We want to start building a wheeled humanoid service robot for visitor centres and office lobbies: a head, two arms with hands, and a driven base. It greets people, shows them round and hands them things. We're a small start-up and expect to make 50 a year. Visitors may be standing or in a wheelchair, so the face has to move up and down by at least 300 mm. It should hold 3 kg in each hand, and lift that off a low table 450 mm high, 200 mm in from the edge, with the base up against the table.

It lives indoors on hard floors. Keep the base within 600 mm wide and 850 mm long, bumpers included, and the whole robot under a 2,000 mm doorway. Keep it under 130 kg. It should travel at 1.2 m/s, cross door sills of 8 mm, and run 4 hours on a 48 V battery. One red button on the front must stop every movement, and then the robot has to stay standing and keep hold of what it carries. If the base bumps someone, it stops, but it must still be able to back away. No cables where a child could pull them. Some customers will fit their own grippers, so end each arm in an ISO 9409-1-31.5-4-M5 face.

We're a small machine shop with an assembly bench. At this volume we won't cut hard moulds, and our printers are desktop size, so plan around both.

## Design

**What the brief turns into**

- The hand must reach 450 mm high and well past the base's front edge, and the face must travel 300 mm.
- "Stop everything and stay standing" rules out anything that balances actively, and asks for brakes on the limbs.
- An 8 mm sill must not lift the drive wheels.
- With 3 kg in each hand the robot weighs about 116 kg. Much of that has to sit low, so battery and power electronics go in the base.

**How the body goes up and down**

| Option | For | Against |
|---|---|---|
| Fixed column, hinged at the hip | one large drive | no face travel while upright |
| Telescopic column with a hip hinge | simple lift | a 300 stroke needs over 300 of closed length plus overlap, sliding cables, and a hip that cannot move back |
| Two folding legs | human look | twice the large drives |
| **One wide folding leg** | lifts, and draws the hip back as it sinks | three large drives |

The shank is 305 and the thigh 412. Straight, the hip stands at 357 + 305 + 412 = 1,074. With the shank 61° forward and the thigh 60° back it stands at 711, so the face travels 363. The hip also moves from 40 to 130 behind the drive axle, which offsets a forward bow.

**Staying on six wheels**

| Option | Result |
|---|---|
| Two balancing wheels | falls when power is cut |
| Rigid base, castors at both ends | front castors on an 8 sill lift the drive wheels about 4 |
| **Rockers** | all six wheels stay down on a sill met squarely, with no spring |

Each milled arm carries a 150 wheel ahead of its pivot and a castor behind. The front castors are fixed to the floor. The sill turns a rocker by up to about 2.6° of its 3.5°.

Upright, the drive wheels bear 56% of the weight: 110 × 9.81 × 0.56 × 0.6 friction gives 363 N of push. The rear castors, with 604 × 92 / 213 = 261 N on them, need 261 × 18.3 / 17 = 281 N to climb.

**Joints built into the links**

The leg needs 17 mm cable bores and several hundred N m. A complete bought actuator would put its own housing inside ours. So twelve joints are one screwed stack each: crossed roller bearing, strain wave gear, frameless motor, brake and board. The link itself is the ring round the gear's cup. The knee stack is 16 + 24 + 14 + 82 = 136 long and fits between thigh plates 170 apart. Neck, forearm twist and wrist pitch use bought 50 mm hollow actuators.

Group masses below are estimates. Arm and hand weigh about 6.4 kg, taken as centred at the elbow.

| Axis | Needed, N m | Rated / peak |
|---|---|---|
| Wheel, on the sill | 604 N × 0.034 / 2 = 10.3 | 10 / 30 |
| Ankle | 47 kg × 9.81 × 0.68 = 314, the furthest it may hold | 316 / 453 |
| Knee, thigh level | 33 kg × 9.81 × 0.412 + 13 = 146 | 275 / 484 |
| Hip, bowed 60° to the table | about 130 | 275 / 484 |
| Shoulder pitch, arm level | 3 × 9.81 × 0.727 + 17.3 = 38.7 | 40 / 82 |
| Shoulder roll, arm straight out | about 39 | 36 / 70 |
| Elbow, forearm level; upper-arm twist, elbow bent | 13.3 load + about 6 forearm and hand = 19 | 20 / 37 |
| Wrist pitch; forearm twist, wrist bent | 5.9 load + 1.1 hand = 7.0 | 7 / 18 |
| Wrist roll | the same 7.0 | 7.5 / 11 |

At the knee's peak the left thigh plate, 100 × 10 with a 46 window, sees 484,000 / 15,000 = 32 MPa. Finger servos have worm gears, which hold a grip without power. Whether they can grip 3 kg isn't shown yet: it depends on the force that their 0.8 N m each gives at the pads, and on the pads' friction, both to be tested.

**Pieces without hard moulds**

| Pieces | Material | Process and what it asks |
|---|---|---|
| Chassis | S235 steel | laser-cut, welded; flat plates |
| Castor bridges | S355 steel | laser-cut and bent |
| Leg plates, arm links, wheel arms | 7075-T6 | milled, mostly from two sides |
| Webs, pedestal, torso blocks | 6061-T6 | milled |
| Torso plates | 5052-H32 | laser-cut; dowel holes reamed |
| Motor housings, covers | 6061-T6 | turned; stator and bearing seats in one chucking |
| Rotor shafts | 42CrMo4 | turned, journals ground |
| Large double-curved covers | ABS, 2.8 | vacuum-formed; 3° draft or more on deep walls |
| Shank and rear thigh covers | ABS, 3 | cut flat, bent hot; single curves only |
| Arm shells, skull, palms | resin | printed; skull and tower split to fit the printer |
| Hip hood, shoulder sleeves | ABS | printed |
| Hand frames, finger links | stainless 304 | laser-cut; frames bent |

Bought: wheel motors, castors, gears, frameless motors, bearings, brakes, actuators, servos, battery, computers, cameras, lidar and screen.

**Stopping without falling**

The button opens two contactors in series and the wheel driver's safe torque off. The braking resistor then empties the drive rail. All 34 drives go dead, and spring brakes close on wheels, leg, waist, neck and arms. Computers stay on through a separate logic rail. Bumper edges stop only the wheels and still allow 0.1 m/s away from the contact; from a side edge, that is straight back. Seven hold-to-run buttons on the back release the brakes, one each for ankle, knee, hip, waist, wheels and each arm, from a small battery of their own.

**Cables through the axes**

The trunk rises through the pedestal, passes the leg joints through hollow trunnions, runs under the side covers and enters the torso through the waist. Power and CAN are chained from board to board along each arm. Plugs in shank, thigh and shoulder let limbs come apart.

**Building and servicing it**

1. Build motor units, wheel arms and hands on the bench.
2. Weld and coat the chassis; fit running gear, bumper edges and electronics.
3. Add deck, pedestal and ankle, then shank, knee, thigh and hip, threading the trunk.
4. Add waist, torso frame, shoulder drives, neck, torso shells and head.
5. Build the arms from the shoulder outward, then fit the hands.
6. Fit battery, base covers and deck covers last. The battery slides out to the rear, and leg covers pull off reclosable pads.

**Check against the brief**

| Target | Verdict |
|---|---|
| Base 600 × 850 | met: 574 × 795 over the bumper edges |
| 2,000 doorway | met: 1,795 with the leg straight |
| Under 130 kg | 110 estimated; to be weighed |
| Face travel 300 | met: 363 |
| Table 450 high, 200 in | reach met: 239 past the bumper, bowed 60°; balance to be tested |
| 3 kg in each hand | missed with the arm straight out sideways: 39 N m against 36 rated, so the elbow must bend until the roll motor gives a fifth more torque (39 / 36 = 1.08, and a tenth on top for the estimated masses), which lengthens the drive; the arm's other axes use 93 to 100% of their ratings, on estimated masses, and are to be tested; any that overheats needs a stronger drive; the fingers' grip is to be tested too |
| 1.2 m/s | within the motors' reach: 1,075°/s on a 150 wheel is 1.4 m/s; whether the speed cap against tipping allows it is still to be worked out |
| 8 mm sill | to be tested; 363 N against 281 N, upright only |
| 48 V, 4 h | 1,440 Wh allows 360 W on average; to be tested |
| Stop, bumper release | provided, to be tested; the edges run all round, past the wheels too. The stop button stands 15 out from the cover, so edges only 7 out would leave it to take the knock: these stand 25 out, and still 17 when pressed flat |
| Tool face | met: four M5 on a 31.5 circle, a 20 pilot and a 5 pin hole; the flange is 10 thick, so its face stands 0.5 past the wrist's legs; at 8 thick the legs would stand 1.5 past the face, and hold off grippers over 60 wide |
| No reachable cables | missed: two short leads cross the open wrist, and the thumb's lead runs outside between palm and thumb. A soft sleeve must close the wrist and another the thumb's root, at some cost in travel |
| 50 a year, no hard moulds | moulds met: no piece above needs a hard one. The longest prints are about 210, to be compared with the printers' beds; the shop hours for 50 a year have yet to be added up |

Weak spots, all still open:

- The joints can reach poses that tip the robot. The controller keeps the centre of mass between 170 ahead of the axle and 40 behind it, and limits acceleration to 0.7 m/s². A separate safety controller must watch these limits and open the contactors in time. It must also cap the speed in each pose, still to be worked out, because the red button can brake at 363 / 110 = 3.3 m/s².
- The foot of a 1 in 12 ramp uses practically all the rocker travel. A tolerance sum must show whether the arms need more room over the floor plate.
- Pushed backward, the robot tilts 3.5° before it rests on the rear castors. The push that it withstands must be calculated, and the limit of 40 behind the axle moved forward if that is too little.
- The shoulder shell thins to about 0.85 over the roll drive's screws, and must grow outward there if knocks crack it.
- From 1.2 m/s the base needs at least 1.2² / (2 × 3.3) = 0.22 m to stop, but a bumper edge gives only 8 mm, so it would push a person on. A safety-rated scanner must slow it near people.
- A leg whose brakes are released sinks slowly. With all three joints free it may also topple, so ankle, knee and hip each have a button of their own, to be tested for tipping, and someone must hold the body meanwhile, as the ankle alone can let a straight leg sink 61° forward.
- The drive boards still need a read chip that suits the nested 17-bit encoder rings before they are ordered.

The model that follows doesn't yet have the stronger roll motor, the sleeves at wrist and thumb, the safety controller, the safety-rated scanner or the read chip. All of them hold up its release.

design.py (build123d, millimetres) builds the pieces and their assembly, and ends with product, the parts list, where each made piece names the folder of its shop programs. Its other words: bodies: what moves as one, the first standing still; joins: how the copies of a body hold; joints: a tree, each at 0 in the pose drawn; stops: copies that meet at the end of a range; loops: pins that close a linkage; couples: gears, screws, belts and cables; rolls: how it runs on the floor; cables: drawn only; order: each copy with the way it comes from, and how far; show: about six seconds of the product at work; along: threaded on before the wire is fixed; yearly: how many are made in a year; spec: the ratings, loads, sizes and flows of such a product; drives: what moves each axis; tools: tool points with their payload; tolerances: datums, sizes and fits that matter, by piece. Part 1 of 6:

FILE: design.py
"""Wheeled humanoid service robot: differential-drive base, folding leg, two seven-axis arms, five-finger hands."""

import math
from contextlib import contextmanager
from dataclasses import dataclass, replace
from functools import cache
from itertools import accumulate

from build123d import *

# The robot faces -y; +x is its left.
X, Y, Z = Vector(1, 0, 0), Vector(0, 1, 0), Vector(0, 0, 1)


def sin(angle):
    return math.sin(math.radians(angle))


def cos(angle):
    return math.cos(math.radians(angle))


def tan(angle):
    return math.tan(math.radians(angle))


def facing(point, way):
    """A place whose z points along way."""
    way = Vector(way).normalized()
    return Location(Plane(point, x_dir=Y.cross(way) if abs(way.Y) < 0.9 else X - way * way.X, z_dir=way))


def around(d, count, start=0):
    """Points on a bolt circle."""
    return [(d / 2 * cos(start + 360 * k / count), d / 2 * sin(start + 360 * k / count)) for k in range(count)]


def corners(a, b):
    return [(i * a, j * b) for i in (1, -1) for j in (1, -1)]


# ---------------------------------------------------------------- axes and links
WHEEL_D, WHEEL_W = 150, 46
ANKLE_Y, ANKLE_Z = 40, 357
SHANK, THIGH = 305, 412
SHANK_LEAN, THIGH_LEAN = 47, 41  # forward and back from upright
SHOULDER_X, SHOULDER_Z = 183, 390  # from the hip axis
UPPER_ARM, FOREARM = 275, 250
ARM_SPREAD, ELBOW_BEND = 9.5, 21
ARM_TWIST, FOREARM_TWIST = 145, 95  # the twist joints, below shoulder and elbow
NECK_Y, NECK_Z = 0, 524  # the nodding axis, from the hip axis

ANKLE_AT = Pos(0, ANKLE_Y, ANKLE_Z)
SHANK_AT = ANKLE_AT * Rot(SHANK_LEAN, 0, 0)
THIGH_AT = SHANK_AT * Pos(0, 0, SHANK) * Rot(-SHANK_LEAN - THIGH_LEAN, 0, 0)
HIP_AT = THIGH_AT * Pos(0, 0, THIGH) * Rot(THIGH_LEAN, 0, 0)
HEAD_AT = HIP_AT * Pos(0, NECK_Y, NECK_Z)

# ---------------------------------------------------------------- skin of the base
FORMED = 2.8  # wall of vacuum-formed covers
FORMED_GAP = 0.3  # their trimmed rims stand clear by this
PRINTED = 2  # wall of printed shells
DRAPED = 3  # sheet of covers that are bent hot
SEAM = 0.1  # the glue line between covers
BASE_HALF, BASE_CORNER, BASE_BOW = 262, 100, 349  # half width, corner radius, radius of front and rear
BASE_FRONT, BASE_REAR = 205, 220  # where the straight sides end
BUMPER_Z, PANEL_Z, LID_Z, LID_TOP, LID_EDGE = 31, 48, 167, 184, 9
BASE_SEAM = 2  # half the gap between the front and rear covers
RISER_HALF, RISER_FRONT, RISER_REAR, RISER_BOW, RISER_CORNER = 244, 42, 58, 330, 22
DECK_Z, DECK_TOP, DECK_EDGE = 238, 262, 9
DECK_HALF, DECK_FRONT, DECK_REAR = 247, 200, 236
DECK_CORNERS, DECK_BOWS = (100, 24), (315, 290)  # front, rear
STEP_Y, STEP_TOP = 134, 335
TOWER_HALF, TOWER_TOP = 147, 440
TOWER_FOOT, TOWER_HEAD = (STEP_Y + 8, 262), (80, 231)  # front and rear, below and above

# ---------------------------------------------------------------- skin of the leg
SHANK_R, KNEE_R, SHANK_HALF, SHANK_CHEEK = 71, 59, 70, 8.5
SHANK_SCOOP = 18  # the shank's back tapers toward a circle this much smaller than the knee, so that the leg can fold
SHANK_SKEW = math.degrees(math.atan2(SHANK_SCOOP, SHANK))
THIGH_R, THIGH_CROWN, THIGH_HALF, THIGH_CHEEK = 61, 3, 82, 21.5
THIGH_BEVEL = 24  # degrees by which the cheek's edge leans in

# ---------------------------------------------------------------- lofted bodies
# Rows: height, half width, front, back, fullness (2 is an ellipse).
TORSO = ((87, 50, -52, 52, 2.6), (94, 72, -71, 72, 2.9), (106, 89, -86, 86, 3.2), (126, 100, -98, 96, 3.5), (179, 112, -107, 102, 3.8), (254, 127, -108, 106, 3.7),
         (322, 137, -108, 106, 3.5), (374, 140, -106, 106, 3.3), (407, 135, -92, 105, 3), (429, 118, -71, 100, 2.8),
         (440, 85, -62, 93, 2.5), (450, 75, -57, 79, 2.5), (456, 65, -55, 68, 2.7), (461, 61, -53, 63, 2.9))  # the last four are the raised collar, which runs out into the chest
FLANK_X, FLANK_Z, FLANK_LEAN, LIGHT_LOOP = 116, 400, 5.5, 6.2  # the plane on which the flank's light loop lies, and the loop's thickness
NECK = ((-61, 58, -51, 56, 3), (-38, 55, -48, 53, 3), (-12, 55, -49, 53, 3), (8, 52, -46, 50, 2.8), (22, 44, -39, 42, 2.5))
HEAD = ((-14, 52, -72, 48, 2.8), (0, 63, -88, 57, 2.9), (15, 67, -93, 64, 2.8), (33, 72, -96, 77, 2.8), (69, 79, -99, 99, 2.8), (106, 82, -100, 108, 2.7), (142, 78, -97, 105, 2.7),
        (160, 70, -87, 96, 2.6), (178, 53, -63, 78, 2.4), (191, 30, -35, 48, 2.1), (197, 7, -8, 12, 2))
SHOULDER = ((-143.5, 38, -48, 48, 3), (-95, 39, -55, 55, 3.1), (-40, 37.5, -60, 60, 3.3), (0, 35.5, -60.5, 60.5, 3.3), (12, 33.5, -59.5, 59.5, 3.3), (23, 27, -56.5, 56.5, 3.2),
            (31, 16.5, -50.5, 50.5, 3), (34.5, 4, -43.5, 43.5, 2.6))
BICEPS = ((14, 29.5, -22, 22, 3.6), (48, 31, -26.5, 26.5, 3.5), (75, 33, -34.5, 34.5, 3.3), (103, 35.5, -42, 42, 3.1), (128.5, 38, -47.5, 47.5, 3))  # from the elbow up
ELBOW = ((-93.5, 38.5, -33.5, 33.5, 5), (-60, 42.5, -33.5, 33.5, 5.2), (-25, 45, -33.5, 33.5, 5.4), (0, 45.5, -32, 32, 5.4), (11, 45.5, -30, 30, 5.4), (21, 45.3, -23.5, 23.5, 5.2),
         (28, 44.7, -14, 14, 4.6), (31.5, 42.5, -3, 3, 4))
CUFF = ((50, 27, -29, 29, 6), (85, 31, -31, 31, 6), (120, 35, -32.5, 32.5, 5.6), (153.5, 38.5, -33.5, 33.5, 5))  # from the wrist up
PALM = ((-98, 15.6, -37, 37, 4.5), (-80, 17, -38.5, 38.5, 3.5), (-50, 19.5, -38, 38, 3), (-20, 21, -35, 35, 2.7), (-7, 21.5, -29, 29, 2.5), (-0.5, 21.5, -25, 25, 2.4))
OVAL_X, OVAL_DEEP, OVAL_R, BELT_SPAN = 24, 28, 29, 110  # the belt cover on the forearm

# ---------------------------------------------------------------- joint drives
# Each is one stack along z, from the output face at 0: crossed roller bearing, a ring of the link, circular spline, motor unit.
# The motor housing and the rotor shaft start from the circular spline's back; end plate and cover from the housing's.
@dataclass(frozen=True)
class Drive:
    size: int  # of the strain wave gear
    ratio: int
    rated: float  # within the gear's limit for mean torque, and within 0.72 of the motor's torque times the ratio
    peak: float  # the gear's limit at starts and stops
    d: float  # outside
    bolts: tuple  # thread, count, circle of the screws through the stack
    seat: float  # where their heads bear
    pilot: float
    spigot: float
    teeth_d: float
    spline: float  # width of the circular spline
    cup: float  # length of the cup, and of the link's ring round it
    bearing: float  # thickness of the output bearing
    hub: float  # diameter of its inner ring
    output: tuple  # thread, count, circle
    flex: tuple  # thread and circle of the flexspline's eight screws; thickness of its boss
    tube: tuple  # outside, bore
    journal: str  # rotor bearings
    motor: tuple  # outside, stack, end windings, air gap diameter, rotor bore
    torque: float  # of the motor
    case: float  # outside of the motor housing
    lid: tuple  # thread and circle of the cover's screws; thickness of the end plate's rim
    brake: tuple  # outside, thickness, N m
    board: tuple  # diameter, hole, thread and circle of its screws
    cover: tuple  # outside, wall, length from the circular spline
    trunnion: tuple  # bearing, shoulder
    dowel: float = 0  # two pins in the output, where its screws alone grip less than three times the load
    race: tuple = None  # outside, pilot and bolt circle of an output bearing that is a size larger than the gear, and has screws of its own

    balls = property(lambda s: BEARINGS[s.journal])
    motor_z = property(lambda s: s.bearing + s.cup + s.spline)
    length = property(lambda s: s.motor_z + s.cover[2])
    bulkhead = property(lambda s: s.spigot + 1 + s.balls[2])
    stack = property(lambda s: (s.bulkhead + 0.5 + s.motor[2], s.bulkhead + 0.5 + s.motor[2] + s.motor[1]))
    rear_bearing = property(lambda s: s.stack[1] + 2)
    housing = property(lambda s: s.stack[1] + s.motor[2] + 2)
    brake_z = property(lambda s: s.housing + s.lid[2] + 0.7)
    board_z = property(lambda s: s.brake_z + s.brake[1] + BOARD_POST)
    core = property(lambda s: 1.3 if s.size < 30 else 2.1)  # power cores over their PTFE: 0.6 and 1.5 mm2
    name = property(lambda s: f"{s.size}" + (" short" if s.cup < 10 else ""))  # of its motor
    kind = property(lambda s: s.name + " waist" * bool(s.race))  # of its gear


BOARD_POST, BOARD, BOARD_FLAT = 3.7, 1.6, 3  # the leads pass the board at its flat
BRAKE_PILOT, BRAKE_GRIP = 1.5, 10.5  # a brake stands so deep in its end plate, and its own three screws clamp so much of it
SIZE_17 = Drive(17, 120, 36, 70, 60, (3, 6, 54), 5.5, 48, 1.5, 43, 6, 21, 8, 40, (5, 4, 31), (4, 20, 1.8), (10, 8), "6702", (50, 14, 3.5, 35, 26), 0.42, 60, (2.5, 55, 1.8),
                (45, 14, 0.5), (46, 12, 2, 38), (49.8, 1.3, 57), ("6704", 0.5), 4)
SHORT_17 = replace(SIZE_17, cup=6, ratio=100, rated=20, peak=37, motor=(50, 10, 3.5, 35, 26), torque=0.31, cover=(49.8, 1.3, 53), dowel=0)
SIZE_20 = Drive(20, 100, 40, 82, 70, (4, 6, 63), 5.5, 56, 1.5, 51, 7.5, 21, 11, 48, (6, 4, 38), (5, 24, 3.5), (10, 8), "6703", (60, 14, 4, 43, 33), 0.7, 70, (2.5, 65, 2.3),
                (52, 14.5, 0.8), (46, 12, 2, 38), (59.8, 1.4, 60), None)
WAIST = replace(SIZE_20, ratio=120, rated=60, peak=113, bearing=14, hub=62, output=(6, 6, 42), race=(86, 70.5, 79))  # its bearing takes a tilt of 156 N m
SIZE_32 = Drive(32, 160, 275, 484, 110, (5, 12, 100), 7, 90, 2, 81, 14, 24, 16, 76, (8, 6, 62), (8, 40, 6), (20, 17), "6805", (85, 23, 5, 62, 51), 2.4, 99, (3, 92, 4.3),
                (76, 14, 3.5), (79, 22, 3, 68), (86, 2.5, 82), ("6808", 2.5), 6)
SIZE_40 = Drive(40, 160, 316, 453, 135, (6, 8, 122), 9, 110, 2, 102, 12, 15, 18, 96, (8, 6, 80), (8, 50, 5), (20, 17), "6805", (100, 18, 4.5, 75, 62), 2.9, 116, (4, 108, 4.3),
                (88, 14, 4.5), (79, 22, 3, 68), (100, 2.5, 75), ("6808", 1.5), 6)
HIGH_TORQUE = (SIZE_17, WAIST, SIZE_32)  # their gears are of the reinforced series, which bears 30% more in the same room
ARM_PLUGS = {"48 V in": (-11.7, 5), "48 V out": (3.5, -14.4), "CAN in": (-14.5, -3.4), "CAN out": (-5, -16.5), "motor": (10.2, 5.9), "brake": (10.6, -15.6)}  # on the drive boards
LEG_PLUGS = {"48 V in": (-24.5, 14), "48 V out": (0, -28.4), "CAN in": (-26, -10), "CAN out": (-11.4, -29), "motor": (7, 21.2), "brake": (-12.6, 31)}
COVER_RIM, COVER_HOLE = 3, 16
CUP_PILOT, TUBE_SEAL, TUBE_BUSH = (3, 1.5), (3, 2.5), (2, 10)  # each is so much larger than the cable tube, and so long
BUSH_SUNK, RUN = 3, 0.05  # the bush lies so deep in the rotor shaft; the tube is ground so much under size
RACE_RECESS, RACE_BOLTS = 6, [p for angle in (17, 50) for p in corners(WAIST.race[2] / 2 * cos(angle), WAIST.race[2] / 2 * sin(angle))]
BOND = 0.05  # play of a bonded seat
SEAT = 0.01  # a ball bearing's journal is so much over its bore, k5
PRESS = 0.015  # and a hub that is pressed onto that journal so much under

# ---------------------------------------------------------------- chassis
PLATE, TOP_PLATE, HEAVY_SHEET, SHEET = 6.35, 9.53, 4.76, 3.04
FLOOR_Z, FLOOR_INSET = 32, 5
FLOOR_TOP, FRAME_TOP, DECK_PLATE_TOP = FLOOR_Z + PLATE, DECK_Z - TOP_PLATE, DECK_Z + PLATE
WALL_X, WALL_Y, WING_Y, WING_Z, WALL_TAIL = 200, (-70, 86), (-195, 205), 120, (150, 58)  # the tail is low, under the castor plate
FRONT_WALL_Y, REAR_BEAM_Y, REAR_BEAM_Z, TOP_TONGUE = -68, 76, 172, (110, 142)
WHEEL_GAP, WHEEL_BOLTS, WHEEL_PILOT, WHEEL_NOTCH = 4, corners(22, 12), 25, (32, 100)  # the notch in the wall: half width and top
# Each wheel arm is a rocker, with a drive wheel before its pivot and a rear castor behind it; the front castors are rigid. So all six wheels stay down on a sill of 10
# or at the foot of a ramp of 1 in 12, with no spring, and the drive wheels bear 56% of the weight.
WALL_FACE = WALL_X + PLATE
PIVOT, PIVOT_BUSH = (16, 30, 12, 18), (18, 12, 24)  # shoulder screw ISO 7379: shoulder, its length, thread, its length; bush: outside, length, flange
ARM_PIVOT, ARM_SWING = (92, 62), 3.5  # y and z; at so many degrees each way the arm's nose or tail lands on the floor plate
ARM_WEB, ARM_BEAM, ARM_ENDS, ARM_HALF = (1, 8), PIVOT[1] - 1.2, (-100, 205), 20  # from the wall's face: the web beside the wheel, and the beam behind it; nose and tail
CASTOR_PLATE, CASTOR_PAD, CASTOR_REACH = 7.94, (155, ARM_ENDS[1]), (16, 22)  # its thickness, where it lies on the beam, and its radii at the castor and at the beam
CASTOR_PLATE_BOLTS = [(WALL_FACE + x, y) for x in (8, 22) for y in (163, 196)]
CASTOR_X, CASTOR_Y, CASTOR_HIGH, CASTOR_D, CASTOR_TRAIL, CASTOR_WELL, CASTOR_STEM, BRIDGE_TURN = 112, 272, 68, 50, 18, 102, 20, 25
CASTORS = [Pos(i * CASTOR_X, j * CASTOR_Y + (j > 0) * (BASE_REAR - BASE_FRONT)) * Rot(0, 0, -i * j * BRIDGE_TURN) for i, j in corners(1, 1)]
BRIDGE = [(x, z + HEAVY_SHEET / 2) for x, z in ((-82, FLOOR_TOP), (-54.5, FLOOR_TOP), (-54.5, CASTOR_HIGH), (54.5, CASTOR_HIGH), (54.5, FLOOR_TOP), (82, FLOOR_TOP))]
BRIDGE_W, BRIDGE_BEND, BRIDGE_BOLTS = 50, 7, corners(72, 14)
BATTERY, BATTERY_Y, BATTERY_Z = (360, 76), (-55, 274), 89  # it ends before the rear castors' nuts, and slides out over them
RUNNER_X, REAR_WALL_Y = 120, WING_Y[1] - PLATE
BATTERY_PINS, BATTERY_BOLTS, BATTERY_LUG, BATTERY_PLUG = ((80, 126), (-80, 126)), ((14, 72), (-14, 72)), 3, (80, 125)
LIDAR_Y, LIDAR_Z, LIDAR_D, LIDAR_TOP, LIDAR_BOLTS = -316, 150, 66, 224, ((26, 0), (-26, 0), (0, -25))
SENSOR_FACE, SENSOR_W, SENSOR_FOOT = -297, 88, ((9, -276), (-9, -276))  # the bracket of lidar and camera
SENSOR_BRACKET = [(-345, LIDAR_Z - SHEET / 2), (SENSOR_FACE + SHEET / 2, LIDAR_Z - SHEET / 2), (SENSOR_FACE + SHEET / 2, FLOOR_TOP + SHEET / 2), (-266, FLOOR_TOP + SHEET / 2)]
CAMERA, CAMERA_BOLTS, BASE_CAMERA_Z = (90, 25, 25), ((38, 0), (-38, 0)), 105
LID_POSTS = {-1: ((102, -167), (-102, -167)), 1: ((188, 174), (-188, 174), (218, 236), (-218, 236))}
STAYS, STAY_HALF, STAY_WINDOW = {"stop": 10, "port": 6}, 48, (76, 33)  # steel plates right behind these bezels, so far to the side; they take a kick, and two more of the lid's screws
STEP_SEAM, STEP_POSTS = 114, ((208, 168), (-208, 168), (110, 305), (-110, 305))
DECK_BOLTS = [(i * x, y) for i in (1, -1) for x, y in ((180, -50), (180, 60), (90, -50), (92, 128))]
DECK_PADS = [(i * x, y) for i in (1, -1) for x, y in ((200, -190), (60, -290), (205, 90), (100, -90))]
TRUNK_HOLE, DECK_HOLE = (-35, ANKLE_Y + 12), (-76, 108)
POWER_BOARD, POWER_BOARD_AT, POWER_BOARD_BOLTS, BOARD_STANDOFF = (120, 76), Pos(62, -116, FLOOR_TOP), corners(55, 33), 10
POWER_TERMINALS = {"battery": (40, 22), "contactor": (40, -2), "charger": (40, -24), "wheels": (12, 26), "trunk": (-10, 26), "converter": (-32, 26), "trunk logic": (-32, 14),
                   "24 V in": (-50, 8), "24 V out": (-50, -12), "safety": (-28, -29), "lights": (-8, -29), "switch": (12, -29)}
POWER_FUSES = {"main": (40.4, 10.4), "wheels": (18, 6.8), "trunk": (-6, 6.8), "charger": (26.5, -25.8), "logic": (3.5, -15)}  # the pegs of their holders
UNITS = {"Wheel driver": (150, 80, 32, 8), "Navigation computer": (150, 110, 50, 10), "Network switch": (90, 70, 26, 0), "Contactor": (50, 44, 56, 0), "Base converter": (130, 70, 40, 8),
         "Safety relay": (100, 26, 90, 0), "Precharge module": (32, 30, 44, 0), "Release battery": (60, 44, 76, 0), "Body converter": (80, 60, 28, 6), "Main computer": (104, 100, 62, 12),
         "Junction box": (70, 26, 28, 0), "Shunt regulator": (90, 30, 24, 8)}  # length, width, height, fins
FLOOR_UNITS = {"Base converter": [Pos(-105, -116, FLOOR_TOP)], "Contactor": [Pos(162, -124, FLOOR_TOP) * Rot(0, 0, -90), Pos(100, -197, FLOOR_TOP)], "Safety relay": [Pos(0, -196, FLOOR_TOP)],
               "Precharge module": [Pos(169, -182, FLOOR_TOP)], "Release battery": [Pos(-106, -197, FLOOR_TOP)]}
DECK_UNITS = {"Navigation computer": Pos(-70, 235, DECK_PLATE_TOP), "Network switch": Pos(110, 215, DECK_PLATE_TOP)}
WHEEL_DRIVER_AT = facing((0, FRONT_WALL_Y, 178), -Y)
BEAM_HOLE_Z = 200
SHUNT_AT = facing((0, REAR_BEAM_Y + PLATE, BEAM_HOLE_Z), Y)
UNIT_EAR = 12

# ---------------------------------------------------------------- fascia and sides of the base
BOW_Y = -BASE_FRONT + math.sqrt((BASE_BOW - BASE_CORNER) ** 2 - (BASE_HALF - BASE_CORNER) ** 2)  # centre of the front's bow
FASCIA_END, SIDE_PANEL, ARCH_RELIEF, LENS_Z, LENS_ANGLE = 5, 4, 101, 147, 22
BUMPER_PROUD, SIDE_BUMPER_BOLTS = 25, [(BASE_HALF - 12, y) for y in (-185, -97, 125, 200)]  # pressed flat, the edges still stand 17 out; the stop button stands 15 out
BEZELS = {"camera": (0, ((-62, 56), (62, 56), (70, 150), (-70, 150)), 11), "port": (30, ((-63, 56), (62, 56), (52, 126), (-36, 126)), 11),
          "stop": (-29.5, ((-33, 66), (33, 66), (33, 118), (-33, 118)), 9)}  # angle on the bow, window, depth
BEZEL_FLOOR, CONTROL_Z, PORT_PLATE, PORT_HOLES = 2.5, 92, 3, (-8, 26)
PANEL_HOLE, PANEL_THREAD = 22.3, 22  # IEC 60947-5-1
PANE, PANE_Z = (124, 88, 2), 103
SIDE_CREASE = (38, 21)  # the crease lies so far from a side panel's end, below and above

# ---------------------------------------------------------------- inside the leg
LEG_PLATE, LEG_PLATE_R, WEB, WEB_LONG = 10, 50, 10, 90
SHANK_IN, THIGH_IN = SHANK_HALF - LEG_PLATE, 85  # inner faces of the side plates
ANKLE_FACE = facing((SHANK_IN + 1, 0, 0), -X)  # output faces; the motors lie toward the right
KNEE_FACE = facing((THIGH_IN + 1, 0, 0), -X)
HIP_X = SIZE_32.length + SIZE_32.trunnion[1] - THIGH_IN - 0.5
HIP_FACE = facing((HIP_X, 0, 0), -X)
PEDESTAL_R, PEDESTAL_X, PEDESTAL_EAR = 72, (-57, 52), (88, 11)
PEDESTAL_BOLTS = [(x, j * 80) for x in (-42, -2, 38) for j in (1, -1)]
SHANK_OPEN, SHANK_SEAM, SHANK_HOLE = (96, 40), 58, 140  # where the front and rear covers begin; the angle at which they meet; the cable's hole
SHANK_FRONT = math.degrees(math.asin((SHANK_R - KNEE_R + SHANK_SCOOP) / math.hypot(SHANK, SHANK_SCOOP))) - SHANK_SKEW  # slopes of the faces
SHANK_BACK = SHANK_FRONT + 2 * SHANK_SKEW
SHANK_WEB_S, THIGH_WEB_S, SHANK_CLIP, THIGH_CLIPS = 145, (145, 295, 305), 64, (38, THIGH - 36)
SHANK_WINDOW, THIGH_WINDOW = (-28, 14), (-24, 22)  # in the side plates
TRUNK_PLUG, TRUNK_PLUG_S = (12, 20, 44), 144  # the trunk parts in a window of each right plate, under the cheek
WEB_BOLTS, KNEE_BOLTS, TRUNNION_FLANGE = (-35, 0, 35), around(80, 4, 45), 13
THIGH_OPEN, THIGH_RAMP = 41, ((-6, 68), (THIGH_R, 258))  # where the front cover begins; the ramp behind, which the shank folds against
THIGH_NOTCH = (76, 6)  # in the front cover's lower edge: half width and depth; a rib shows behind it
THIGH_RIBS, THIGH_RIB_PAD = ((-30, 30), (-30, 18)), 68  # four more stand on the two front webs, so far from their middles, each on a pad at either end
HOOD_LEG, HIP_FIELD, HIP_SLOT = 49, (64, 44, 108), (32, 80)  # half width, length down the front and angle at which it ends behind; the same of the slot
HIP_SILL, SILL_EAR, SILL_ROOM = 39, (6, 2.6), 0.4  # the slot ends so far down the front; width and depth of the sill's ears; the room round it
HOOD_BOLTS, HOOD_TONGUE = ((64, 38), (-64, 38)), (12, 4)  # on the upper front web; width and thickness
POST_X, POST_HALF, POST_HEAD = (-25, 27), 20, (51, 96, 108)
WAIST_Z, WAIST_BOLTS, WAIST_PILOT = 119, corners(19, 45), 20

# ---------------------------------------------------------------- torso; heights are from the hip axis
FRAME_Y, FRAME_FACE = 38, 38 + HEAVY_SHEET  # inner and outer faces of the two plates
PITCH_X = 108  # the shoulder drive's output face
PITCH_FACE = facing((PITCH_X, 0, SHOULDER_Z), -X)
WAIST_RING = (WAIST_Z + WAIST.bearing, WAIST_Z + WAIST.bearing + WAIST.cup)
SHOULDER_RING = (PITCH_X - SIZE_20.bearing - SIZE_20.cup, PITCH_X - SIZE_20.bearing)
WAIST_BLOCK_BOLTS = [(x, sum(WAIST_RING) / 2) for x in (-52, -36, 36, 52)]
SHOULDER_BLOCK_BOLTS = [(sum(SHOULDER_RING) / 2, SHOULDER_Z + z) for z in (30, -30)]
FLANK_BAR_X, FLANK_SCREW_Z, FLANK_SCREW_Y, FLANK_STANDOFF = (62, 72), 183, (-6, 16), 30
FLANK_BAR_BOLT = (sum(FLANK_BAR_X) / 2, FLANK_SCREW_Z)
NECK_PLATE_Z, NECK_PLATE_BOLTS, NECK_PLATE_HOLE = (424, 432), [(x, 428) for x in (22, -22)], 20
FRAME_PIN, FRAME_PIN_SUNK, FRAME_PIN_ZONE = (4, 10), 5.5, 0.04  # dowels place the blocks on the rear plate
WAIST_PINS, NECK_PINS = [(x, sum(WAIST_RING) / 2) for x in (44, -44)], [(x, sum(NECK_PLATE_Z) / 2) for x in (10, -10)]
SHOULDER_PINS = [(sum(SHOULDER_RING) / 2, SHOULDER_Z + z) for z in (20, -20)]
SCREEN, SCREEN_Y, SCREEN_FLOOR = (65, 181, 374), (-101, -92), 45  # half width, bottom and top; face and back; length of the stand-offs
SCREEN_PAD, SCREEN_PADS = 1.7, [(i * 51, z) for i in (1, -1) for z in (235, 315)]  # it pulls off with a sucker, and bares the chest's screws
SCREEN_BOLTS = [(i * 50, z) for i in (1, -1) for z in (205, 345)]
BACK_BOX, BACK_BOX_Y, BACK_WALL, BACK_WINDOW, BACK_STANDOFF = (82, 122, 330), 175, 2.5, (66, 144, 312), 50
BACK_BOLTS = [(i * 57, z) for i in (1, -1) for z in (163, 300)]
FAN, FAN_Z, FAN_BOLTS, FAN_HOLE = (50, 15), (200, 262), corners(20, 20), 4.3  # a 50 mm fan has four plain holes on a square of 40
RELEASE_BUTTONS, LEG_BUTTONS, RESET_BUTTON = [(x, z) for x in (54, -54) for z in FAN_Z], [(x, 306) for x in (30, 0, -30)], (0, 150)  # on the back box: ankle, knee and hip on top, then each arm, then waist and wheels
SPEAKER, SPEAKER_Y, SPEAKER_Z, SPEAKER_BOLTS = (50, 18, 24), -70, 109, ((31, 170), (-31, 170))  # it speaks down through a grille in the chest's arch
TORSO_UNITS = {"Main computer": facing((0, FRAME_FACE, 232), Y) * Rot(0, 0, 90), "Body converter": facing((0, -FRAME_FACE, 268), -Y), "Junction box": facing((0, FRAME_FACE, 322), Y)}
CHEST_ARCH, SHOULDER_HOLE = (50, 102), 56
LIGHT_BARS, LIGHT_BAR, FLANK_LIGHT = [((-56, z), (46, z + 10)) for z in (204, 224, 244)], 8, (228, 7)
LOOP_LEAD = 63  # y at which the loop's strip is fed

# ---------------------------------------------------------------- neck and head; heights are from the nodding axis
ACTUATOR_D, ACTUATOR_CASE, ACTUATOR, ACTUATOR_HUB, ACTUATOR_BORE = 50, 38, 40, 32, 9  # the small hollow actuator
ACTUATOR_REAR, ACTUATOR_FRONT, ACTUATOR_OUT = around(40, 4, 45), around(42, 6), around(22, 4, 45)
YAW_Z = NECK_PLATE_Z[1] + ACTUATOR - NECK_Z
NECK_FOOT, NECK_BOLTS = 8, ((0, 33), (0, -33))
NOD_REAR = facing((ACTUATOR / 2, 0, 0), -X)
HEAD_WALL, HEAD_BEND, BRIDGE_Z, HEAD_BOLTS = 2.5, 9.5, (70, 76), [(x, y) for x in (-4, 16) for y in (10, -10)]
HEAD_BRACKET = [(-(ACTUATOR + PLATE) / 2, -17), (-(ACTUATOR + PLATE) / 2, BRIDGE_Z[0] - PLATE / 2), (25, BRIDGE_Z[0] - PLATE / 2)]
JAW = ((-120, -16), (-76, -13), (15, 12), (120, 15))
VISOR_LINE = ((-120, -2), (-84, 6, 10), (-81, 26), (-81, 72), (-77, 112), (-66, 143, 22), (20, 151, 50), (50, 168), (80, 215))  # middle of the light line, seen from the side
LIGHT_LINE = 3.6  # half its width
VISOR_LEAN = 35
LEDGE_OPENING = ((27.5, 16, 24), (36, 42), (48, 99), (56.5, 141), (50, 152))  # from the front: the ledge under the visor ends here, in a blunt edge
FOREHEAD_SLOT, HEAD_CAMERA_Y, STRIP_LEAD = (35, 133, 154), -53, (-15, 147.5)
MICROPHONES, MICROPHONE_Z, MICROPHONE_PORT, MICROPHONE_SEAL = corners(17, 17), 186, 2, 8  # each is sealed to a boss under the visor's crown, with a port of its own
MICROPHONE_BOARD = (44, 5)

# ---------------------------------------------------------------- arm; +x is outward, and the right arm is the left one turned round
ROLL_Y = 46  # the roll drive's output face
ROLL_FACE = facing((0, -ROLL_Y, 0), Y)
ROLL_RELIEF = ((61, 41.2), (60.2, 43.9))  # diameter and y of the shell's room round the roll drive's bearing, and round its screws' heads
LINK_FLANGE, LINK_NECK = (-40, -30.5), 52
HUB_FLANGE, HUB_SPIGOT, HUB_PINS, HUB_SCREW_X = 13.5, (26, 25), ((-19, 0),), 140
NECK_START, CLAMP_END, CLAMP_GAP = PITCH_X + HUB_FLANGE - SHOULDER_X, -36, 0.5  # the upper half of the link's neck is a cap, which two screws draw onto the hub
HUB_CLAMP_BOLTS, HUB_CLAMP_SEAT = [(HUB_SCREW_X - SHOULDER_X, y) for y in (19, -19)], 8
CABLE_SLOT = 3.3  # half width of the slots in which harness and camera lead lie side by side
FORK_GAP, ELBOW_GAP, SHOULDER_NOTCH, ELBOW_NOTCH, BARREL_D = 32, 36, 37, 47.5, 65
ROLL_CHEEK, CHEEK_R, CHEEK_STEP, CHEEK_FOOT = 54.5, 22.5, (-60, -48), (32, 43)
TWIST_Z = 2 - ARM_TWIST  # the twist drive's output face
TWIST_PLATE = (TWIST_Z + SHORT_17.bearing, TWIST_Z + SHORT_17.bearing + SHORT_17.cup)
TWIST_PLATE_X, CHEEK_BOLTS = 34, corners(11, sum(CHEEK_FOOT) / 2)
CARRIER_LEG, CARRIER_HALF, CARRIER_END, CARRIER_BOLTS = (17.5, 29.5), 10, 77, ((0, 83), (0, 99))  # heights from the elbow
BARREL_HALF, BARREL_PAD, BARREL_TOP = 32.5, (26.5, 55), 105
ELBOW_X = 37
ELBOW_FACE = facing((ELBOW_X, 0, 0), -X)
ELBOW_CHEEK, ELBOW_FOOT, ELBOW_CRANK = (36.3, 41.3), (32.3, 37.3), (-44, -34)  # each cheek is cranked in below the barrel
FOREARM_PLATE = (ACTUATOR - FOREARM_TWIST, -47)
ELBOW_BOLTS, ELBOW_TAIL = [(y, sum(FOREARM_PLATE) / 2) for y in (8, -8)], (0, -70)
SHELL_SCREW, SHELL_SEAT, SHELL_PAIR = 2.5, 1.5, 6  # thread; thickness under the head; distance from the seam
SHELL_FIXINGS = {"shoulder": ((TWIST_PLATE_X, sum(TWIST_PLATE) / 2),), "biceps": ((CARRIER_LEG[1], 91), (BARREL_PAD[0], 45)), "elbow": ((ELBOW_CHEEK[1], 17), (ELBOW_FOOT[0], -85)),
                 "cuff": ((30, 148),)}  # x of the metal, and height
CHEEK_FIXINGS, ARM_RING = ((8, 2), (-8, 2)), 3

# ---------------------------------------------------------------- wrist; heights are from its axes
WEB_X, WEB_R, WRIST_BEARING, WRIST_BEARING_X = (24, 30), 26.3, (20, 36, 8), 21
WRIST_BEARING_PROUD = 0.2  # its outer ring stands so far out of the seat, so that the clamp grips even the narrowest
CLAMP_BOLTS, STUB_BOLTS, OVAL_BOLTS = around(44, 4, 45), around(13.5, 3), ((5, 36), (-5, 36))
# The forearm's frame is a channel: two flanges stand on its web, round the pitch motor; (y, z) of their outer and inner faces and of the motor slide's bed
CHANNEL_X, CHANNEL_FOOT, FRAME_PAD = 2, 53, (19.5, 20.5, 28.5)  # a pad runs on through the cuff's end: its face, half width and lower end
CHANNEL_OUT, CHANNEL_IN, CHANNEL_BED = ((20.5, 62), (28, 101)), ((17.5, 85), (25.5, 103)), ((17.5, 85), (22.8, 96))
# The cuff's shells end in blunt edges beside the belt cover: (x, z) of the lip round it, and (y, z) of the rim under it
CUFF_LIP, CUFF_RIM = ((OVAL_X - 0.3, 91), (27.2, 112), (30, 119), (37, 128)), ((23.5, CUFF[0][0] + PRINTED), (25.6, 66), (26, 80))
SLIDE_OUTLINE = ((17, 60), (17, 88), (22.5, 99), (22.5, 126), (9, 136))
SLIDE_BOLTS, SLIDE_TRAVEL = [(y, z) for y in (12, -12) for z in (79, 65)], 1.5  # the pitch motor slides so far each way, to tension its belt
STUB_PINS, STUB_PILOT, STUB_HOLE = around(13.5, 3, 60)[::2], 2, 6.2  # the wrist pulley's dowels, the depth of its recess, and the cables' hole
PULLEY_TEETH, BELT_PITCH, BELT_X = 28, 5, (31.3, 46.3)  # GT3, 5 mm
HAND_SUPPLY, HAND_SUPPLY_Z = (33, 23, 12.7), 71.5  # a sixteenth brick, which gives its heat to the motor slide
PULLEY_D = PULLEY_TEETH * BELT_PITCH / math.pi - 1.14
SERVO_D, SERVO_HALF, SERVO_X = 44, 28, -4.5
SERVO_FLAT, SERVO_PAD, SERVO_BOLTS, HOLDER_BACK = 13, (15, 19), corners(10, 14), 17.5  # the pad on its side, with four M4; the back of the holder's plate
SERVO_HUB, SERVO_PILOT, SERVO_CIRCLE, SERVO_IDLER = 28, 9, 18, "6702"  # its output, with four M3 and two dowels; the bearing on its far end
SERVO_OUT, SERVO_PINS = ([(SERVO_X + x, z) for x, z in around(SERVO_CIRCLE, count, start)] for count, start in ((4, 45), (2, 90)))
SERVO_PIN, SERVO_PIN_OUT = 10, 4  # the dowels' length, and how far they stand out of the output
WRIST_LEG, LEG_HALF, FLANGE_BAR, BAR_HALF = (30, 36), 10, (-73, -63), 14.5
LEG_BOLTS, LEG_PINS = ([(side * x, FLANGE_BAR[1] - 4) for side in (1, -1)] for x in (4.8, 11.3))  # two M4 and two dowels join each leg to the flange
FLANGE_Z, FLANGE_D, FLANGE_BOLTS, FLANGE_PILOT, FLANGE_PIN = FLANGE_BAR[0], 40, around(31.5, 4, 45), 20, (15.75, 0)  # ISO 9409-1-31.5-4-M5
ADAPTER_END, SPIGOT_D, COLLAR_Z, COLLAR_D, COLLAR_SCREW_Z, PALM_Z = -81.5, 20, -89, 44, -97, -110
COLLAR_STEP, COLLAR_TAB = (40, -106), (34, 14, 1.9)  # diameter and height of the step at its foot; reach, width and thickness of the tab on it
PALM_BOLTS, PALM_SLEEVE = ((0, 13.5), (0, -13.5)), 5  # steel sleeves take the screws' force through the palm
# A wrist camera's coaxial lead parts at the shoulder's plug and at three couplers
ARM_PLUG, COUPLER = (12, 22), (16, 5, 5)
TWIST_COUPLER = Pos(0, -15, TWIST_Z + SHORT_17.length)  # on the twist drive's cover
CUFF_COUPLER = facing((WEB_X[0] - HEAVY_SHEET - ACTUATOR_CASE, -8, BELT_SPAN), -X)  # on the pitch motor's back
WRIST_COUPLER = facing((SERVO_X, -WRIST_LEG[0], -39), Y) * Rot(0, 0, 90)  # in the open, inside the drive leg

# ---------------------------------------------------------------- hand; heights are from the top of the palm, whose inside looks to -x, but the wrist camera's is from the wrist's axes
WRIST_CAMERA, WRIST_CAMERA_X, WRIST_CAMERA_Z = (22, 26, 20), -42, -106
HOLDER_SEAT, PALM_HOLE = -27, -2.5  # where the holder's screw bears; x of the cables' hole
HAND_SHEET, HAND_X, PALM_TOP = 3.04, -1, PALM[-1][0]  # the frame; the plane of the knuckles
KNUCKLES = ((-27, -104, -4.5), (-9, -107, -1.5), (9, -107, 1.5), (27, -104, 4.5))  # y, z, spread
FINGER_SERVO, FINGER_BOLTS = (-42, -9, 8, 5.5), (-16, -34)  # its body along the finger, half depth, half width
HAND_FRAME = [(HAND_X + FINGER_SERVO[2] + HAND_SHEET / 2, -95), (HAND_X + FINGER_SERVO[2] + HAND_SHEET / 2, PALM_TOP - PRINTED - HAND_SHEET / 2), (-9, PALM_TOP - PRINTED - HAND_SHEET / 2)]
FINGERTIP, THUMB_TIP = (8.2, 40), (12, 38)  # from and to
PHALANX, KNUCKLE_R, TONGUE, FORK, FINGER_KEY = 38, 6.5, 3, (4.7, 7), 4
KNUCKLE_PLATE, GRIP_PAD = (4.6, 2.6, 10, 1.21), (16, 7, 1.6)  # radii, length and thickness; length, width and thickness
LINK_ROOT, LINK_TIP, LINK_Z = (6.2, -4.4), (5.2, 4.7), (3.25, 4.46)  # the crossed link's pins, from the first and the second joint
FINGER_CURL, THUMB_SWING, THUMB_CURL = 4, 45, 25
THUMB_Y, THUMB_Z, THUMB_JOINT, THUMB_LEAN = 20, -22, (51, -54), 22
GRASP = (-16, 0, -92)  # where the fingers hold a load against the palm
PALM_FLUTES, PALM_FLUTE = (-18, 0, 18), (2.5, 0.8, 45, 0.6)  # on its back, between the fingers; radii, length and depth
PALM_RIBS, PALM_RIB, PALM_RIB_PLAY = (-25, -8.5, 8.5, 25), (-96, -65), 0.3  # inside the palm, one under each finger's servo, on which it bears in a grip; their ends


# ================================================================ ways to build
LOW, HIGH = (Align.CENTER, Align.CENTER, Align.MIN), (Align.CENTER, Align.CENTER, Align.MAX)
PITCH = {2: 0.4, 2.5: 0.45, 3: 0.5, 4: 0.7, 5: 0.8, 6: 1, 8: 1.25, 10: 1.5, 12: 1.75}  # metric coarse threads
CLEAR = {2: 2.4, 2.5: 2.9, 3: 3.4, 4: 4.5, 5: 5.5, 6: 6.6, 8: 9, 10: 11}
CAP = {2: 3.8, 2.5: 4.5, 3: 5.5, 4: 7, 5: 8.5, 6: 10, 8: 13, 10: 16}  # heads of ISO 4762
CUT, KEEP = Mode.SUBTRACT, Mode.INTERSECT
FAR = 600  # beyond any piece


def on_x(x, points, way=1):
    """Places on a face square to x, from (y, z) points; way is the side to which the face looks."""
    return [facing((x, y, z), X * way) for y, z in points]


def on_y(y, points, way=1):
    return [facing((x, y, z), Y * way) for x, z in points]


def on_z(z, points, way=1):
    return [facing((x, y, z), Z * way) for x, y in points]


def drill(places, d, depth):
    with Locations(*places):
        Cylinder(d / 2, depth, align=HIGH, mode=CUT)


def tap(places, d, depth, blind=True):
    """Tapped holes; the core of a blind one runs on for three pitches."""
    drill(places, d, depth)
    if blind:
        drill(places, round(d - PITCH[d] + 0.01, 1), depth + 3 * PITCH[d])


def dowel_hole(places, d, depth):
    """A blind reamed hole; the drill runs on ahead of the reamer."""
    drill(places, d, depth)
    drill(places, round(d - 0.2, 1), depth + 2.5)


def counterbore(places, d, sunk, depth):
    drill(places, CLEAR[d], depth)
    drill(places, CAP[d] + 1, sunk)


def countersink(places, d, depth):
    drill(places, CLEAR[d], depth)
    with Locations(*places):
        Cone(d / 2, 1.12 * d, 0.62 * d, align=HIGH, mode=CUT)


def lead_in(places, d, size=0.4):
    """The chamfer at the mouth of a bore."""
    with Locations(*places):
        Cone(d / 2 - size, d / 2 + size, 2 * size, align=HIGH, mode=CUT)


def boss(places, d, height):
    with Locations(*places):
        Cylinder(d / 2, height, align=LOW)


def block(x, y, z, mode=Mode.ADD):
    """A box between limits."""
    with Locations((min(x), min(y), min(z))):
        Box(abs(x[1] - x[0]), abs(y[1] - y[0]), abs(z[1] - z[0]), align=(Align.MIN,) * 3, mode=mode)


def turned(outside, inside=(), edge=0.3):
    """Revolves steps (diameter, from, to) about z, less the steps of the bore; outer corners get a chamfer."""
    points = [(d / 2, z) for d, *ends in outside for z in ends]
    points += [(d / 2, z) for d, *ends in inside for z in ends][::-1] or [(0, points[-1][1]), (0, points[0][1])]
    section = []
    for before, here, after in zip([points[-1], *points], points, [*points[1:], points[0]]):
        back, on = Vector(before) - Vector(here), Vector(after) - Vector(here)
        if edge and here[0] and back.cross(on).Z < 0 and min(back.length, on.length) > 3 * edge:
            section += [Vector(here) + back.normalized() * edge, Vector(here) + on.normalized() * edge]
        else:
            section.append(Vector(here))
    revolve(Plane.XZ * Face(Wire.make_polygon(section)), Axis.Z)


def flat(edges):
    """The face within edges, looking up."""
    face = Face(Wire(edges))
    return face if face.normal_at().Z > 0 else Face(Wire([edge.reversed(reconstruct=True) for edge in edges[::-1]]))


def rounded(points, radius):
    """A polygon with round corners; a point's third number is its own radius."""
    edges, ends = [], []
    for before, here, after in zip([points[-1], *points], points, [*points[1:], points[0]]):
        r, at = here[2] if len(here) > 2 else radius, Vector(here[:2])
        back, on = (Vector(before[:2]) - at).normalized(), (Vector(after[:2]) - at).normalized()
        half = back.get_angle(on) / 2
        ends.append((at + back * (r / tan(half)), at + on * (r / tan(half))))
        if r:
            edges.append(Edge.make_three_point_arc(ends[-1][0], at + (back + on).normalized() * (r / sin(half) - r), ends[-1][1]))
    edges += [Edge.make_line(a[1], b[0]) for a, b in zip(ends, [*ends[1:], ends[0]]) if (a[1] - b[0]).length > 1e-4]
    return flat(edges)


def panel(u, v, radius=0):
    """A rectangle between limits."""
    return rounded([(min(u), min(v)), (max(u), min(v)), (max(u), max(v)), (min(u), max(v))], radius)


def disc(d, centre=(0, 0)):
    return Pos(*centre) * Face(Wire.make_circle(d / 2))


def across_x(x, face, mode=Mode.ADD):
    """Extrudes a face drawn in (y, z) between two limits of x."""
    extrude(Plane.YZ.offset(min(x)) * face, abs(x[1] - x[0]), dir=X, mode=mode)


def across_y(y, face, mode=Mode.ADD):
    """Extrudes a face drawn in (x, z) between two limits of y."""
    extrude(Plane.XZ.offset(-min(y)) * face, abs(y[1] - y[0]), dir=Y, mode=mode)


def across_z(z, face, mode=Mode.ADD):
    extrude(Pos(0, 0, min(z)) * face, abs(z[1] - z[0]), dir=Z, mode=mode)


def oblong(r0, r1, length):
    """The outline round two circles, one at the origin and one above it."""
    lean = math.degrees(math.asin((r0 - r1) / length))
    low, high = (r0 * cos(lean), r0 * sin(lean)), (r1 * cos(lean), length + r1 * sin(lean))
    left = lambda p: (-p[0], p[1])
    return flat([Edge.make_three_point_arc(left(low), (0, -r0), low), Edge.make_line(low, high),
                 Edge.make_three_point_arc(high, (0, length + r1), left(high)), Edge.make_line(left(high), left(low))])


def bowed(half, ends, corner_radii, bows, inset=0):
    """A plan with straight sides, round corners and a bowed front and rear."""
    edges, half = [], half - inset
    for way, end, corner, bow in zip((-1, 1), ends, corner_radii, bows):
        corner, bow = corner - inset, bow - inset
        turn = math.degrees(math.asin((half - corner) / (bow - corner)))
        on_corner = lambda side, angle: (side * (half - corner + corner * sin(angle)), way * (end + corner * cos(angle)))
        edges += [Edge.make_three_point_arc(on_corner(side, 90), on_corner(side, 45 + turn / 2), on_corner(side, turn)) for side in (1, -1)]
        edges.append(Edge.make_three_point_arc(on_corner(1, turn), (0, way * (end + bow - (bow - corner) * cos(turn))), on_corner(-1, turn)))
    edges += [Edge.make_line((side * half, -ends[0]), (side * half, ends[1])) for side in (1, -1)]
    return flat(edges)


def row_at(rows, share):
    """The row at a share of the way along a body, on curves that pass through the given rows and never overshoot them."""
    steps = [math.hypot(b[0] - a[0], max(abs(v - u) for u, v in zip(a[1:4], b[1:4]))) for a, b in zip(rows, rows[1:])]
    rates = [[(v - u) / h for u, v in zip(a, b)] for a, b, h in zip(rows, rows[1:], steps)]
    slopes = [rates[0], *([2 * p * q / (p + q) if p * q > 0 else 0 for p, q in zip(a, b)] for a, b in zip(rates, rates[1:])), rates[-1]]
    starts = [0, *accumulate(steps)]
    k = max(i for i in range(len(steps)) if i == 0 or starts[i] <= share * starts[-1])
    t, h = (share * starts[-1] - starts[k]) / steps[k], steps[k]
    return [(1 + 2 * t) * (1 - t) ** 2 * a + t * (1 - t) ** 2 * h * p + t * t * (3 - 2 * t) * b + t * t * (t - 1) * h * q
            for a, b, p, q in zip(rows[k], rows[k + 1], slopes[k], slopes[k + 1])]

def skin_point(rows, share, angle, wall=0, draft=0):
    """A point of a lofted body, moved in by wall; both ends stay flat."""
    def point(s, a):
        z, half, front, back, full = row_at(rows, s)
        reach = (abs(cos(a)) ** full + abs(sin(a)) ** full) ** (-1 / full)
        y = (back if sin(a) > 0 else -front) * reach * sin(a)
        return Vector((half - tan(draft) * abs(y)) * reach * cos(a), y, z)

    here = point(share, angle)
    if not wall:
        return here
    normal = (point(share, angle + 0.5) - point(share, angle - 0.5)).cross(point(share + 0.002, angle) - point(share - 0.002, angle)).normalized()
    level = Vector(normal.X, normal.Y, 0)
    return here - normal * wall if 0 < share < 1 else here - level * (wall / level.length ** 2)


def lofted(rows, wall=0, count=10, draft=0):
    """A smooth solid through the rows, less wall all round."""
    around_count, sections = 24, []
    for k in range(count):
        points = [skin_point(rows, k / (count - 1), 90 + 360 * (i + 0.5) / around_count, wall, draft) for i in range(around_count)]
        sections.append(Wire([Edge.make_spline(points, periodic=True, parameters=list(range(around_count + 1)))]))
    return Solid.make_loft(sections)


def room(rows, wall, low=-1, high=-1):
    """Rows of the hollow in a printed shell. Each end moves in by low or high; less than 0 leaves it open."""
    z0, z1 = rows[0][0], rows[-1][0]
    most = [max(abs(r[i]) for r in rows) for i in (1, 2, 3)]
    domed = max(low, high) > 0
    return tuple((z0 + low + (r[0] - z0) * (z1 - high - z0 - low) / (z1 - z0),
                  *(v * (1 - wall / m) if domed and r[0] > 0 else v - math.copysign(wall, v) for v, m in zip(r[1:4], most)), r[4]) for r in rows)


def grown(points, by):
    """A convex, anticlockwise polygon with its sides moved out."""
    out = []
    for before, here, after in zip([points[-1], *points], points, [*points[1:], points[0]]):
        a, b = ((Vector(q) - Vector(p)).normalized().cross(Z) for p, q in ((before, here), (here, after)))
        out.append(tuple(Vector(here) + (a + b) * (by / (1 + a.dot(b))))[:2])
    return out


def mirrored(points):
    """A whole outline from its right half."""
    return [*points, *((-u, *rest) for u, *rest in points[::-1])]


def folded(line, thick, width, radius):
    """A strip across y, bent along its middle line in (x, z) to an inner radius."""
    points, sides = [Vector(p) for p in line], ([], [])
    ways = [(q - p).normalized() for p, q in zip(points, points[1:])]
    for here, a, b in zip(points, [ways[0], *ways], [*ways, ways[-1]]):
        shift, turn = (a + b).cross(Z) * (thick / 2 / (1 + a.dot(b))), a.cross(b).Z
        for side, way in zip(sides, (1, -1)):
            side.append((*tuple(here + shift * way)[:2], 0 if not turn else radius + thick * (turn * way > 0)))
    across_y((-width / 2, width / 2), rounded(sides[0] + sides[1][::-1], 0))


def pilot(places, d, depth):
    """Holes for tapping screws."""
    drill(places, round(0.78 * d, 1), depth)


# ================================================================ the skin; each body is given less an inset, which is a cover's wall
def base_plan(inset=0):
    return bowed(BASE_HALF, (BASE_FRONT, BASE_REAR), (BASE_CORNER,) * 2, (BASE_BOW,) * 2, inset)


def riser_plan(inset=0):
    return bowed(RISER_HALF, (RISER_FRONT, RISER_REAR), (RISER_CORNER,) * 2, (RISER_BOW,) * 2, inset)


def deck_plan(inset=0):
    return bowed(DECK_HALF, (DECK_FRONT, DECK_REAR), DECK_CORNERS, DECK_BOWS, inset)


@cache
def lid_body(inset=0, below=0):
    """The top of the base with the riser that leaves the lidar its gap."""
    draft, root = 3, 4
    with BuildPart() as lid:
        extrude(Pos(0, 0, LID_Z - below) * base_plan(inset - below * tan(draft)), LID_TOP - LID_Z - inset + below, taper=draft)
        fillet(lid.edges().group_by(Axis.Z)[-1], LID_EDGE - inset)
        extrude(Pos(0, 0, LID_TOP - inset) * riser_plan(inset - inset * tan(draft)), DECK_Z - LID_TOP + inset + below, taper=draft)
        top = lid.faces().filter_by(Plane.XY).sort_by(Axis.Z)[1]
        fillet(top.inner_wires()[0].edges(), root + inset)
    return lid.part


@cache
def deck_body(inset=0, below=0):
    """The deck with its rear step."""
    draft, bend = 3, 12
    with BuildPart() as deck:
        extrude(Pos(0, 0, DECK_Z - below) * deck_plan(inset - below * tan(draft)), STEP_TOP - DECK_Z + below + 5, taper=draft)
        lean = (STEP_TOP - DECK_TOP) * tan(draft)
        above = [(-500, DECK_TOP - inset, 0), (STEP_Y + inset, DECK_TOP - inset, 5 + inset), (STEP_Y + lean + inset, STEP_TOP - inset, bend - inset),
                 (500, STEP_TOP - inset, 0), (500, 400, 0), (-500, 400, 0)]
        extrude(Plane.YZ * rounded(above, 0), 300, both=True, mode=CUT)
        tops = [f for f in deck.faces() if f.center().Z > DECK_TOP - 5 and abs(f.center().X) < 1 and f.bounding_box().min.Z > DECK_TOP - 5]
        rim = [e for f in tops for e in f.edges() if not (e.geom_type == GeomType.LINE and abs(e.center().X) < 1)]
        fillet(rim, DECK_EDGE - inset)
    return deck.part


@cache
def tower_body(inset=0):
    """The leaning housing behind the ankle; its front is hollowed for the shank."""
    scoop_r, scoop_y = 330, 119
    lean = (TOWER_HEAD[0] - TOWER_FOOT[0]) / (TOWER_TOP - STEP_TOP)
    with BuildPart() as tower:
        side = [(TOWER_FOOT[0] + inset * (1.1 - lean), STEP_TOP - inset, 0), (TOWER_FOOT[1] - inset * 0.8, STEP_TOP - inset, 0),
                (TOWER_HEAD[1] - inset, TOWER_TOP + 2 - inset, 9 - inset), (TOWER_HEAD[0] + 1.6 * inset, TOWER_TOP - 3 - inset, 7 - inset)]
        extrude(Plane.YZ * rounded(side, 0), TOWER_HALF - inset, both=True)
        fillet([e for e in tower.edges() if abs(e.center().X) > TOWER_HALF - 5 and e.center().Z > STEP_TOP + 1], 5 - inset)
        with Locations((0, scoop_y - scoop_r, STEP_TOP - 5)):
            Cylinder(scoop_r + inset, 150, align=LOW, rotation=(0, 0, -90), mode=CUT)
    return tower.part


def cheek_body(r0, r1, length, high, bevel, edge, inset=0, below=0):
    """A side cover, lying on its rim."""
    spread = below * tan(bevel) - inset / cos(bevel)
    with BuildPart() as cheek:
        extrude(Pos(0, 0, -below) * oblong(r0 + spread, r1 + spread, length), high - inset + below, taper=bevel)
        fillet(cheek.edges().group_by(Axis.Z)[-1], edge - inset)
    return cheek.part


def shank_cheek_body(side, inset=0, below=0):
    return Rot(0, 0, side * SHANK_SKEW) * cheek_body(SHANK_R, KNEE_R - SHANK_SCOOP, math.hypot(SHANK, SHANK_SCOOP), SHANK_CHEEK, 5, 6, inset, below)


def thigh_cheek_body(inset=0, below=0):
    return cheek_body(THIGH_R, THIGH_R, THIGH, THIGH_CHEEK, THIGH_BEVEL, 6, inset, below)


def thigh_section(inset=0, half=THIGH_HALF):
    """The thigh's front half between its cheeks, crowned across."""
    crown_r = THIGH_HALF ** 2 / (2 * THIGH_CROWN)
    top = THIGH_R + THIGH_CROWN - inset
    rim = top - half ** 2 / (2 * (crown_r - inset))
    sides = [(half, -rim), (half, 0), (-half, 0), (-half, -rim)]
    return flat([Edge.make_three_point_arc(sides[-1], (0, -top), sides[0]), *(Edge.make_line(a, b) for a, b in zip(sides, sides[1:]))])


@cache
def hip_body(inset=0, half=THIGH_HALF):
    """The thigh's round upper end, about the hip axis."""
    with BuildPart() as hip:
        extrude(thigh_section(inset, half), 2 * HOOD_LEG, dir=-Z)
        mirror(about=Plane.XZ)
        revolve(thigh_section(inset, half), -Axis.X, 180)
    return hip.part


def torso_body(inset=0):
    """It runs on past the waist and the collar, where the shells are trimmed."""
    first, last = TORSO[0], TORSO[-1]
    rows = ((first[0] - 5, first[1] - 17, first[2] + 15, first[3] - 16, first[4]), *TORSO, (last[0] + 10, last[1] - 6, last[2] + 3, last[3] - 4, last[4]))
    return lofted(rows, inset, 60, draft=3)  # the flanks lean in by the former's draft


@cache
def head_body(inset=0):
    return lofted(room(HEAD, inset, 0.3, inset) if inset > 0 else HEAD, count=16)


# ================================================================ standard parts
KEY = {2: 1.5, 2.5: 2, 3: 2.5, 4: 3, 5: 4, 6: 5, 8: 6, 10: 8}  # hexagon keys of cap screws
LENGTHS = (4, 5, 6, 8, 10, 12, 14, 16, 18, 20, 25, 30, 35, 40, 45, 50, 55, 60, 65, 70)
BEARINGS = {"6700": (10, 15, 4), "6702": (15, 21, 4), "6703": (17, 23, 4), "6704": (20, 27, 4), "6805": (25, 37, 7), "6808": (40, 52, 7)}  # bore, outside, width
PAD, PAD_THICK, FOAM_PAD = 25, 5.7, 14.85  # reclosable fasteners under the covers


def socket(top, across, depth):
    with BuildSketch(Plane.XY.offset(top), mode=Mode.PRIVATE) as hexagon:
        RegularPolygon(across / 2, 6, major_radius=False)
    extrude(hexagon.sketch, -depth, mode=CUT)


def make_cap_screw(d, length):
    with BuildPart() as screw:
        turned([(d, -length, 0), (CAP[d], 0, d)], edge=0)
        socket(d, KEY[d], 0.55 * d)
    return screw.part


def make_countersunk_screw(d, length):
    with BuildPart() as screw:
        Cylinder(d / 2, length, align=HIGH)
        Cone(d / 2, 1.12 * d, 0.62 * d, align=HIGH)
        socket(0, {3: 2, 4: 2.5, 5: 3, 6: 4, 8: 5}[d], 0.44 * d)
    return screw.part


def make_tapping_screw(d, length):
    with BuildPart() as screw:
        turned([(d, 0.8 * d - length, 0), (1.89 * d, 0, 0.83 * d)], edge=0)
        with Locations((0, 0, -length)):
            Cone(0.1 * d, d / 2, 0.8 * d, align=LOW)
        for turn in (0, 90):
            with Locations((0, 0, 0.83 * d)):
                Box(d, d / 4, d, rotation=(0, 0, turn), mode=CUT)
    return screw.part


def make_pin(d, length):
    with BuildPart() as pin:
        turned([(d, 0, length)], edge=d / 10)
    return pin.part


def make_nut(d, across, high):
    with BuildPart() as nut:
        with BuildSketch():
            RegularPolygon(across / 2, 6, major_radius=False)
            Circle(d / 2, mode=CUT)
        extrude(amount=high)
    return nut.part


def make_lock_nut(d, across, high, top):
    with BuildPart() as nut:
        add(make_nut(d, across, high))
        turned([(across - d / 10, high, top)], [(d, high, top)], 0)
    return nut.part


def make_grommet(hole, long):
    """A rubber sleeve with one lip. It goes round a lead that has its plugs on; the hole squeezes its slit shut."""
    with BuildPart() as grommet:
        turned([(hole + 0.2, -long, 0), (hole + 2.5, 0, 1)], [(hole - (1.5 if hole < 21 else 3), -long, 1)], 0)
    return grommet.part


def make_cable_clip():
    """A saddle over the trunk, with two feet."""
    with BuildPart() as clip:
        block((-15, 15), (-5, 5), (0, 0.5))
        block((-8.5, 8.5), (-5, 5), (0, PAD_THICK - 0.1))
        block((-8, 8), (-5, 5), (0, PAD_THICK - 0.5), CUT)
    return clip.part


def make_standoff(d, length):
    """Hexagonal, with a stud below and a tapped hole above."""
    with BuildPart() as post:
        with BuildSketch():
            RegularPolygon({3: 5.5, 4: 7, 5: 8}[d] / 2, 6, major_radius=False)
        extrude(amount=length)
        Cylinder(d / 2, d + 2, align=HIGH)
        drill([Pos(0, 0, length)], d, min(2.5 * d, length - 1))
    return post.part


def make_inner_ring(number):
    bore, outside, width = BEARINGS[number]
    with BuildPart() as ring:
        turned([(bore + 0.32 * (outside - bore), 0, width)], [(bore, 0, width)], 0.15)
    return ring.part


def make_outer_ring(number):
    bore, outside, width = BEARINGS[number]
    with BuildPart() as ring:
        turned([(outside, 0, width)], [(bore + 0.32 * (outside - bore) + 0.06, 0, width)], 0.2)
    return ring.part


def make_pad(thick=PAD_THICK):
    with BuildPart() as pad:
        Box(PAD, PAD, thick, align=LOW)
    return pad.part
